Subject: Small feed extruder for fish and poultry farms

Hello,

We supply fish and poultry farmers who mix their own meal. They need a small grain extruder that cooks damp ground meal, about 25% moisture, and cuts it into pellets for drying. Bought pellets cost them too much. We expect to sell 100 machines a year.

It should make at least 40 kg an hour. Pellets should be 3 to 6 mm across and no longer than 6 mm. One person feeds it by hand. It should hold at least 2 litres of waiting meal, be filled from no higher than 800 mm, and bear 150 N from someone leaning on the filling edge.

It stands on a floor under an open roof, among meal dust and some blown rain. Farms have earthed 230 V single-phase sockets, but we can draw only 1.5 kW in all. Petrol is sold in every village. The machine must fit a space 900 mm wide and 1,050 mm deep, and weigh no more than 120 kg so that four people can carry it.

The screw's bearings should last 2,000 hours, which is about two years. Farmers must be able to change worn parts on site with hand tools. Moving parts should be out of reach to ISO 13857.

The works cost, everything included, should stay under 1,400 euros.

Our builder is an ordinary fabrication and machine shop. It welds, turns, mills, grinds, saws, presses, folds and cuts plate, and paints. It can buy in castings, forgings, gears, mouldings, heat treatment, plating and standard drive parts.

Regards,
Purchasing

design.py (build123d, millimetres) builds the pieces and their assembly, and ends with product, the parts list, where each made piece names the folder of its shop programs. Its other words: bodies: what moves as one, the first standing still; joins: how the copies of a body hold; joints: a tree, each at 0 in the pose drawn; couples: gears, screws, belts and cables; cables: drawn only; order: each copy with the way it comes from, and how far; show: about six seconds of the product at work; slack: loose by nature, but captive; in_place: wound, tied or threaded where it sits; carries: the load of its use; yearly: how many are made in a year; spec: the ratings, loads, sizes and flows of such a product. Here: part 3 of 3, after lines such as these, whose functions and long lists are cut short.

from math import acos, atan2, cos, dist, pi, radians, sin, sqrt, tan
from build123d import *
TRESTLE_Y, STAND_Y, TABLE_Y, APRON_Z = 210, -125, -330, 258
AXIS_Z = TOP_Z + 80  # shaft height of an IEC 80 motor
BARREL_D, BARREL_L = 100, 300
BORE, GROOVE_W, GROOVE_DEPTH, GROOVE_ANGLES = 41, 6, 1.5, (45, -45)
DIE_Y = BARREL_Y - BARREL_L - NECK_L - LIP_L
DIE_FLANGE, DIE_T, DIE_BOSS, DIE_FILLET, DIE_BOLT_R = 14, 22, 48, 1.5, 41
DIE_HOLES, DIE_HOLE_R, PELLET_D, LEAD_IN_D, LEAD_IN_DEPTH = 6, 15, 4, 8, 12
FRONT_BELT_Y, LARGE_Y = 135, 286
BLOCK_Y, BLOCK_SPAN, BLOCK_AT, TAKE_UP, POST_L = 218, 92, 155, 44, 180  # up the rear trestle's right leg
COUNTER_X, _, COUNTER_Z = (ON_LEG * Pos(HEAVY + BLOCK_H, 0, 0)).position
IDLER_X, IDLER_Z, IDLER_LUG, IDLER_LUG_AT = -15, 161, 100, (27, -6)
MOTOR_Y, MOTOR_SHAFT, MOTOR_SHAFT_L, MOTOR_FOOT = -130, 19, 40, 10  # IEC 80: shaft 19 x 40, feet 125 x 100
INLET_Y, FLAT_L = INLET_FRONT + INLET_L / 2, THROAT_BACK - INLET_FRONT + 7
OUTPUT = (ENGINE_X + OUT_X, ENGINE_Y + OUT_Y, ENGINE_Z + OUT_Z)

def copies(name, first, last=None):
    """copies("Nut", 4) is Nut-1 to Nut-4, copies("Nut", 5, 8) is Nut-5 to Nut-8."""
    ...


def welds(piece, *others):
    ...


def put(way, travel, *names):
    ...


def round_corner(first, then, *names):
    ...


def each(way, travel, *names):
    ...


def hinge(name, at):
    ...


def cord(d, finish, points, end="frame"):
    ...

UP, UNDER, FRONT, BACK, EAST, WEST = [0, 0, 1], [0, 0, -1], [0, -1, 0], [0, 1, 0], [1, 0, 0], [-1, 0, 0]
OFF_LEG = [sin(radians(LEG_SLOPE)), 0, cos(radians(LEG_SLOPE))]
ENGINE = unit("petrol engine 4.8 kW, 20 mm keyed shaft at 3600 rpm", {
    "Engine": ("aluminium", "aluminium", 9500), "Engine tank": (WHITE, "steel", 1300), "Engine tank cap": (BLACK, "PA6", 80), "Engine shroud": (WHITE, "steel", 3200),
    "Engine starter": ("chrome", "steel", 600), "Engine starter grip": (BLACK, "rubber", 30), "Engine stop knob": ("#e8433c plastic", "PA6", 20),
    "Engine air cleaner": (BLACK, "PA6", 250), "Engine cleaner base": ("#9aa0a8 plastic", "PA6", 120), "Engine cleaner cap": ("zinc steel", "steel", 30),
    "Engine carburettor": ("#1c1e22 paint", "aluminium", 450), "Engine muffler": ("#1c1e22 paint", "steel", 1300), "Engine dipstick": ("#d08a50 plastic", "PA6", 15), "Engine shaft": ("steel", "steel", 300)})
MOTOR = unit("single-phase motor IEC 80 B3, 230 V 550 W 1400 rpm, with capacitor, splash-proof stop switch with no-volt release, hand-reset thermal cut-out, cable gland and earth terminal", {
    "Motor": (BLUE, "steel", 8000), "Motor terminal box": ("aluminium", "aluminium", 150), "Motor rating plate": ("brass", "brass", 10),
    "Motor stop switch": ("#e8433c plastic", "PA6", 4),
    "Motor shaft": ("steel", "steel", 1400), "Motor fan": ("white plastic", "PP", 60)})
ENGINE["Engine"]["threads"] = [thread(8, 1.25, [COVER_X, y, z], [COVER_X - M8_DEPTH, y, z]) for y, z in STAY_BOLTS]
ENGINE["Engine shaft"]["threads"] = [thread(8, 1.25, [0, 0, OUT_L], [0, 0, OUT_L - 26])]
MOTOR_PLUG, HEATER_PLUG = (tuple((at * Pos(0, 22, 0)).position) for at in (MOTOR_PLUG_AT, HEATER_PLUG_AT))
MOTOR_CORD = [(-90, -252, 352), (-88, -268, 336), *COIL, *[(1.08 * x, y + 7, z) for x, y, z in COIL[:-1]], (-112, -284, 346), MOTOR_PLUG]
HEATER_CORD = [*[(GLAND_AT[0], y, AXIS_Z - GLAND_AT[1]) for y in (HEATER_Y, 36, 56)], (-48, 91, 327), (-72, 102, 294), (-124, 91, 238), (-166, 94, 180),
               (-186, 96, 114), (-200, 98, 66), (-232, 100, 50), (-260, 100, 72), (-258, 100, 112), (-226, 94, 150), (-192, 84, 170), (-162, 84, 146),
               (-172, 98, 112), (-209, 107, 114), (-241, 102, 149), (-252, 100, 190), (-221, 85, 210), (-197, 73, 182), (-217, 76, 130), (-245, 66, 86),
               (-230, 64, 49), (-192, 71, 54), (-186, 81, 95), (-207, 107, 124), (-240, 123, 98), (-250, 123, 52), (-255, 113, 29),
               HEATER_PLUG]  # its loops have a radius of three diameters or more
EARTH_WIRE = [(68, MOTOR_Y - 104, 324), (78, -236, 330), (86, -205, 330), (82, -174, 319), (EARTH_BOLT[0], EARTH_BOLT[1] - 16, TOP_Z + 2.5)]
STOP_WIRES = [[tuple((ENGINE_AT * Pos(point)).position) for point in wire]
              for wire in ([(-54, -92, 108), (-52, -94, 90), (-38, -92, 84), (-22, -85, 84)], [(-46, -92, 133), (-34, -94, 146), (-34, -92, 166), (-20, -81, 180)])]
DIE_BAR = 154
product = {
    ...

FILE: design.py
    "joins": [  # the welds are MIG
        *welds("Long rail-1", *copies("Side rail", 2), *copies("Middle rail", 3), "Left stand rail-1", "Right stand rail-1", "Post-1", "Post-2", "Left leg-1", "Right leg-1"),
        *welds("Long rail-2", *copies("Side rail", 2), *copies("Middle rail", 3)),
        *welds("Front stand rail-1", "Left stand rail-1", "Right stand rail-1", *copies("Stand post", 2)),
        *welds("Middle rail-1", "Right leg-2", "Engine saddle-1", "Saddle rib-1", "Saddle gusset-1"),
        *welds("Middle rail-3", "Post-4", "Brace-1"),
        *welds("Side rail-1", "Engine saddle-1", "Saddle rib-1"),
        *welds("Engine saddle-1", "Saddle rib-1", "Saddle gusset-1"),
        *welds("Engine stay-1", "Right leg-2", "Stay pad-1"),
        *welds("Left leg-2", "Side rail-2", "Post-4", "Bearing post-1"),
        *welds("Post-1", "Left leg-1"),
        *welds("Post-2", "Right leg-1"),
        *welds("Post-3", "Middle rail-2", "Right leg-2", "Brace-1"),
        *welds("Post-4", "Brace-1"),
        *welds("Stand post-1", "Strut-1"),
        *welds("Stand post-2", "Strut-2", "Chute side-1"),
        *welds("Chute-1", *copies("Chute side", 2)),
        *welds("Chute cover-1", *copies("Chute side", 2)),
        *welds("Top bar-1", "Post-3", "Post-4", "Left leg-2", "Right leg-2"),
        *welds("Table-1", "Post-1", "Post-2", "Left leg-1", "Right leg-1", *copies("Stand post", 2), *copies("Strut", 2), *copies("Chute side", 2), "Baffle-1"),
        *welds("Barrel-1", "Flange-1", "Cradle-1", "Tray post-1", "Throat end-1", "Throat back-1", *copies("Throat side", 2), "Funnel front-1", *copies("Funnel side", 2)),
        *welds("Post rib-1", "Tray post-1", "Barrel-1"),
        *welds("Funnel front-1", *copies("Funnel side", 2)),
        *welds("Throat end-1", *copies("Throat side", 2), "Funnel front-1"),
        *welds("Throat back-1", *copies("Throat side", 2), *copies("Funnel side", 2)),
        *welds("Throat side-1", "Funnel side-1"),
        *welds("Throat side-2", "Funnel side-2"),
        *welds("Barrel foot-1", "Cradle-1"),
        *welds("Barrel foot-2", "Flange-1"),
        *welds("Hood-1", "Hood front-1", "Hood back-1"),
        *welds("Spout front-1", "Tray-1", *copies("Spout side", 2)),
        *welds("Spout back-1", "Tray-1", *copies("Spout side", 2)),
        *welds("Tray-1", *copies("Spout side", 2)),
        *welds("Throat cover-1", *copies("Spout side", 2)),
        *[[cone, "Main shaft-1", "press"] for cone in copies("Bearing cone", 2)],
        ["Front seal-1", "Barrel-1", "press"],
        ["Rear seal-1", "Bearing cap-1", "press"],
        ["Heater-1", "Barrel-1", "clamp"],
    ],
    # Idler, pillow blocks and motor are set in their slots and then bolted tight; these settings aren't joints
    "joints": [hinge("engine", OUTPUT), hinge("idler", [IDLER_X, FRONT_BELT_Y, IDLER_Z]), hinge("countershaft", [COUNTER_X, BLOCK_Y, COUNTER_Z]),
               hinge("screw", [0, TRESTLE_Y, AXIS_Z]), hinge("knife", [0, MOTOR_Y, AXIS_Z]),
               {**hinge("plug", MOTOR_PLUG), "range": [0, 30], "slack": True}],  # it dangles freely on its cord
    "couples": [
        {"follows": "countershaft", "drive": "engine", "between": ["Front pulley-1", "Engine pulley-1"], "belt": "Front belt-1"},
        {"follows": "idler", "drive": "engine", "between": ["Idler-1", "Engine pulley-1"], "belt": "Front belt-1", "crossed": True},  # runs on the belt's back
        {"follows": "screw", "drive": "countershaft", "between": ["Large pulley-1", "Rear pulley-1"], "belt": "Rear belt-1"},  # both rear belts drive
    ],
    # Both mains cords have live, neutral and earth; the motor has a stop switch, the heater only its plug
    "cables": [cord(8, "white plastic", MOTOR_CORD, "plug"), cord(6, "#8cc7a4 plastic", HEATER_CORD), cord(3.5, "#9ac23c plastic", EARTH_WIRE),
               *[cord(2.5, "black rubber", wire) for wire in STOP_WIRES]],
    "order": [
        {"put": ["Long rail-1"]},
        *each(UP, 60, *copies("Side rail", 2), *copies("Middle rail", 3), "Long rail-2", "Left stand rail-1", "Right stand rail-1", "Front stand rail-1"),
        *each(UP, 60, *copies("Post", 4), *copies("Stand post", 2), *copies("Left leg", 2), *copies("Right leg", 2), "Saddle gusset-1", "Saddle rib-1"),
        put(UP, 100, "Engine saddle-1"), put(EAST, 60, "Bearing post-1"), put(UP, 60, "Brace-1"),
        {"group": "stay", "steps": [{"put": ["Stay pad-1"]}, put(EAST, 30, "Engine stay-1")]}, put(BACK, 60, "@stay"),
        {"group": "chute", "steps": [{"put": ["Chute side-1"]}, put(BACK, 30, "Chute-1", "Chute cover-1"), put(BACK, 30, "Chute side-2")]},
        put(UP, 250, "@chute"), put(FRONT, 60, *copies("Strut", 2)), put(UP, 80, "Top bar-1", "Table-1"), put(UP, 30, "Baffle-1"),
        {"group": "extruder", "steps": [
            {"put": ["Barrel-1"]}, put(BACK, 30, "Flange-1"), put(UNDER, 60, "Cradle-1", "Barrel foot-2"), put(UNDER, 30, "Barrel foot-1"),
            *each(UP, 60, *copies("Funnel side", 2), "Funnel front-1", "Throat end-1", "Throat back-1"),
            put(WEST, 30, "Throat side-1"), put(EAST, 30, "Throat side-2"), *each(UP, 60, "Tray post-1", "Post rib-1"),
            put(EAST, 20, "Grease nipple-1"), put(BACK, 20, "Cord gland-1"), put(BACK, 120, "Front seal-1"),
            {"group": "spindle", "steps": [
                {"put": ["Main shaft-1"]}, put(BACK, 160, "Bearing cone-1", "Bearing cup-1"), *each(BACK, 140, "Cup sleeve-1", "Bearing shim-1"),
                put(BACK, 110, "Bearing cone-2", "Bearing cup-2"), put(BACK, 90, "Lock nut-1")]},
            put(BACK, 320, "@spindle"),
            {"group": "cap", "steps": [{"put": ["Bearing cap-1"]}, put(FRONT, 40, "Rear seal-1")]},
            put(BACK, 100, "@cap"), *[round_corner([0, -30, 0], [x, 0, 0], *copies("Cap bolt", first, first + 1)) for first, x in ((1, -40), (3, 40))],
            put(FRONT, 220, "Slinger-1"),
            *[round_corner([6, 0, 0], [0, -200, 0], key) for key in copies("Long key", 2)],
            put(FRONT, 220, "Feed screw-1"), put(FRONT, 110, "Pressing screw-1"), put(FRONT, 30, "Nose cone-1"), put(FRONT, 50, "Nose bolt-1"),
            {"group": "liner", "steps": [{"put": ["Liner-1"]}, put(EAST, 20, "Liner key-1")]}, put(FRONT, 220, "@liner"),
            put(FRONT, 70, "Heater-1", "Terminal block-1"), put(FRONT, 30, "Die-1"), put(FRONT, 50, *copies("Die bolt", 6))]},
        round_corner([0, 40, 0], [0, 0, 200], "@extruder"), round_corner([0, 0, -30], [0, 80, 0], *copies("Foot bolt", 4)), put(UP, 15, *copies("Washer M8", 4)), put(UP, 15, *copies("Nut M8", 4)),
        {"group": "countershaft", "steps": [
            {"put": ["Countershaft-1"]}, put(FRONT, 90, "Pillow block-1", "Block insert-1"), put(BACK, 110, "Pillow block-2", "Block insert-2"),
            put(OFF_LEG, 20, *copies("Set screw", 3, 4)), put(EAST, 20, *copies("Small key", 2)), put(BACK, 60, "Rear pulley-1"), put(EAST, 20, "Set screw-1")]},
        put(OFF_LEG, 60, "@countershaft"), put([-v for v in OFF_LEG], 45, *copies("Block bolt", 4)),
        put(OFF_LEG, 25, *copies("Washer M10", 4)), put(OFF_LEG, 25, *copies("Nut M10", 4)),
        put(FRONT, 45, "Front pulley-1"), put(EAST, 20, "Set screw-2"),
        put(EAST, 20, "Pulley key-1"), put(BACK, 60, "Large pulley-1"), put(BACK, 20, "Pulley washer-1"), put(BACK, 20, "Lock washer-1"), put(BACK, 30, "Pulley bolt-1"),
        {"group": "idler", "steps": [{"put": ["Idler bolt-1"]}, put(BACK, 110, "Idler-1", "Idler sleeve-1"), put(BACK, 90, "Spacer-1")]},
        put(FRONT, 40, "@idler"), put(BACK, 20, "Washer M10-5"), put(BACK, 20, "Nut M10-5"),
        round_corner([-8, 0, 0], [0, 0, 400], *[f"{name}-1" for name in ENGINE]),

        *[round_corner([31, 0, 0], [0, y, 0], name) for k, y in ((1, -300), (2, 300)) for name in (f"Washer M8-{12 + k}", f"Engine lock washer-{1 + k}", f"Stay bolt-{k}")],
        put(UP, 32, "Mounting bolt-1", "Mounting bolt-3"), round_corner([0, 0, 32], [0, 160, 0], "Mounting bolt-2", "Mounting bolt-4"),
        put(UNDER, 14, *copies("Washer M8", 5, 8)), put(UNDER, 14, *copies("Nut M8", 5, 8)),
        put(EAST, 15, "Small key-3"), put(FRONT, 40, "Engine pulley-1"), *each(FRONT, 20, "Engine washer-1", "Engine lock washer-1"), put(FRONT, 30, "Engine pulley bolt-1"),
        {"put": ["Front belt-1", *copies("Rear belt", 2)], "in_place": "wound"},  # endless belts, laid over the rims with idler and blocks slackened
        {"group": "cutter", "steps": [
            {"put": [f"{name}-1" for name in MOTOR]}, put(EAST, 15, "Small key-4"), put(BACK, 50, "Knife hub-1"), put(EAST, 15, "Set screw-5"),
            put(BACK, 20, *copies("Knife", 2)), put(BACK, 20, *copies("Knife screw", 4))]},
        put(UP, 100, "Hub guard-1"), put(UP, 20, "Small lock washer-4"), put(UP, 30, "Hood bolt-4"),
        put(UP, 200, "@cutter"), put(UNDER, 32, *copies("Mounting bolt", 5, 8)),
        *[round_corner([0, 0, 15], [x, 0, 0], *copies(name, first, first + 1)) for name in ("Washer M8", "Nut M8") for first, x in ((9, -80), (11, 80))],
        {"group": "hood", "steps": [{"put": ["Hood-1"]}, put(FRONT, 30, "Hood front-1"), put(BACK, 30, "Hood back-1")]},
        put(UP, 250, "@hood"), put(UP, 20, "Earth lug-1"), put(UP, 20, *copies("Small lock washer", 3), "Small lock washer-5"), put(UP, 30, *copies("Hood bolt", 3), "Earth bolt-1"),
        {"group": "hopper", "steps": [{"put": ["Spout side-1"]}, put(EAST, 30, "Spout front-1", "Spout back-1"), put(EAST, 30, "Spout side-2"),
                                      put(FRONT, 60, "Throat cover-1"), put(UP, 30, "Tray-1")]},
        put(UP, 170, "@hopper"), put(BACK, 30, *copies("Spout bolt", 4)), put(FRONT, 12, *copies("Nut M6", 2)), put(FRONT, 12, *copies("Nut M6", 3, 4)),
        put(WEST, 60, "Plug-1"), put(UP, 60, "Plug-2"),
    ],
    "show": [{"move": {"knife": 700}, "seconds": 1.5, "steady": True}, {"move": {"engine": 4240, "knife": 2800}, "seconds": 4.5, "steady": True}],
    "carries": [{"on": ["Tray-1"], "newtons": 200}],
    "spec": {
        "volts": 230, "watts": 1250, "hot": {"Heater-1": 250, "Barrel-1": 130, "Liner-1": 130, "Die-1": 130},  # the heater only preheats; the screw's friction cooks
        "mates": [["Barrel-1", f"PCD {2 * DIE_BOLT_R}"]],
        # Peak loads: the screw turns at 611 rpm, and the engine's full 4.8 kW gives it 75 N m; each belt stage is rated for over 6 kW
        "loads": [{"joint": "screw", "newton_metres": 95}, {"in": "Liner-1", "bar": DIE_BAR}, {"on": "Die-1", "newtons": round(DIE_BAR / 10 * pi * BORE ** 2 / 4), "way": FRONT}],
        # The passage is shut from the barrel's inlet on; tray, spout and throat are open to the air
        "flows": [{"of": "feed mash", "in": [0, INLET_Y, AXIS_Z + BARREL_D / 2 - 10], "out": [0, DIE_Y - DIE_T + 2, AXIS_Z + DIE_HOLE_R], "bore": PELLET_D - 1}],
    },
}
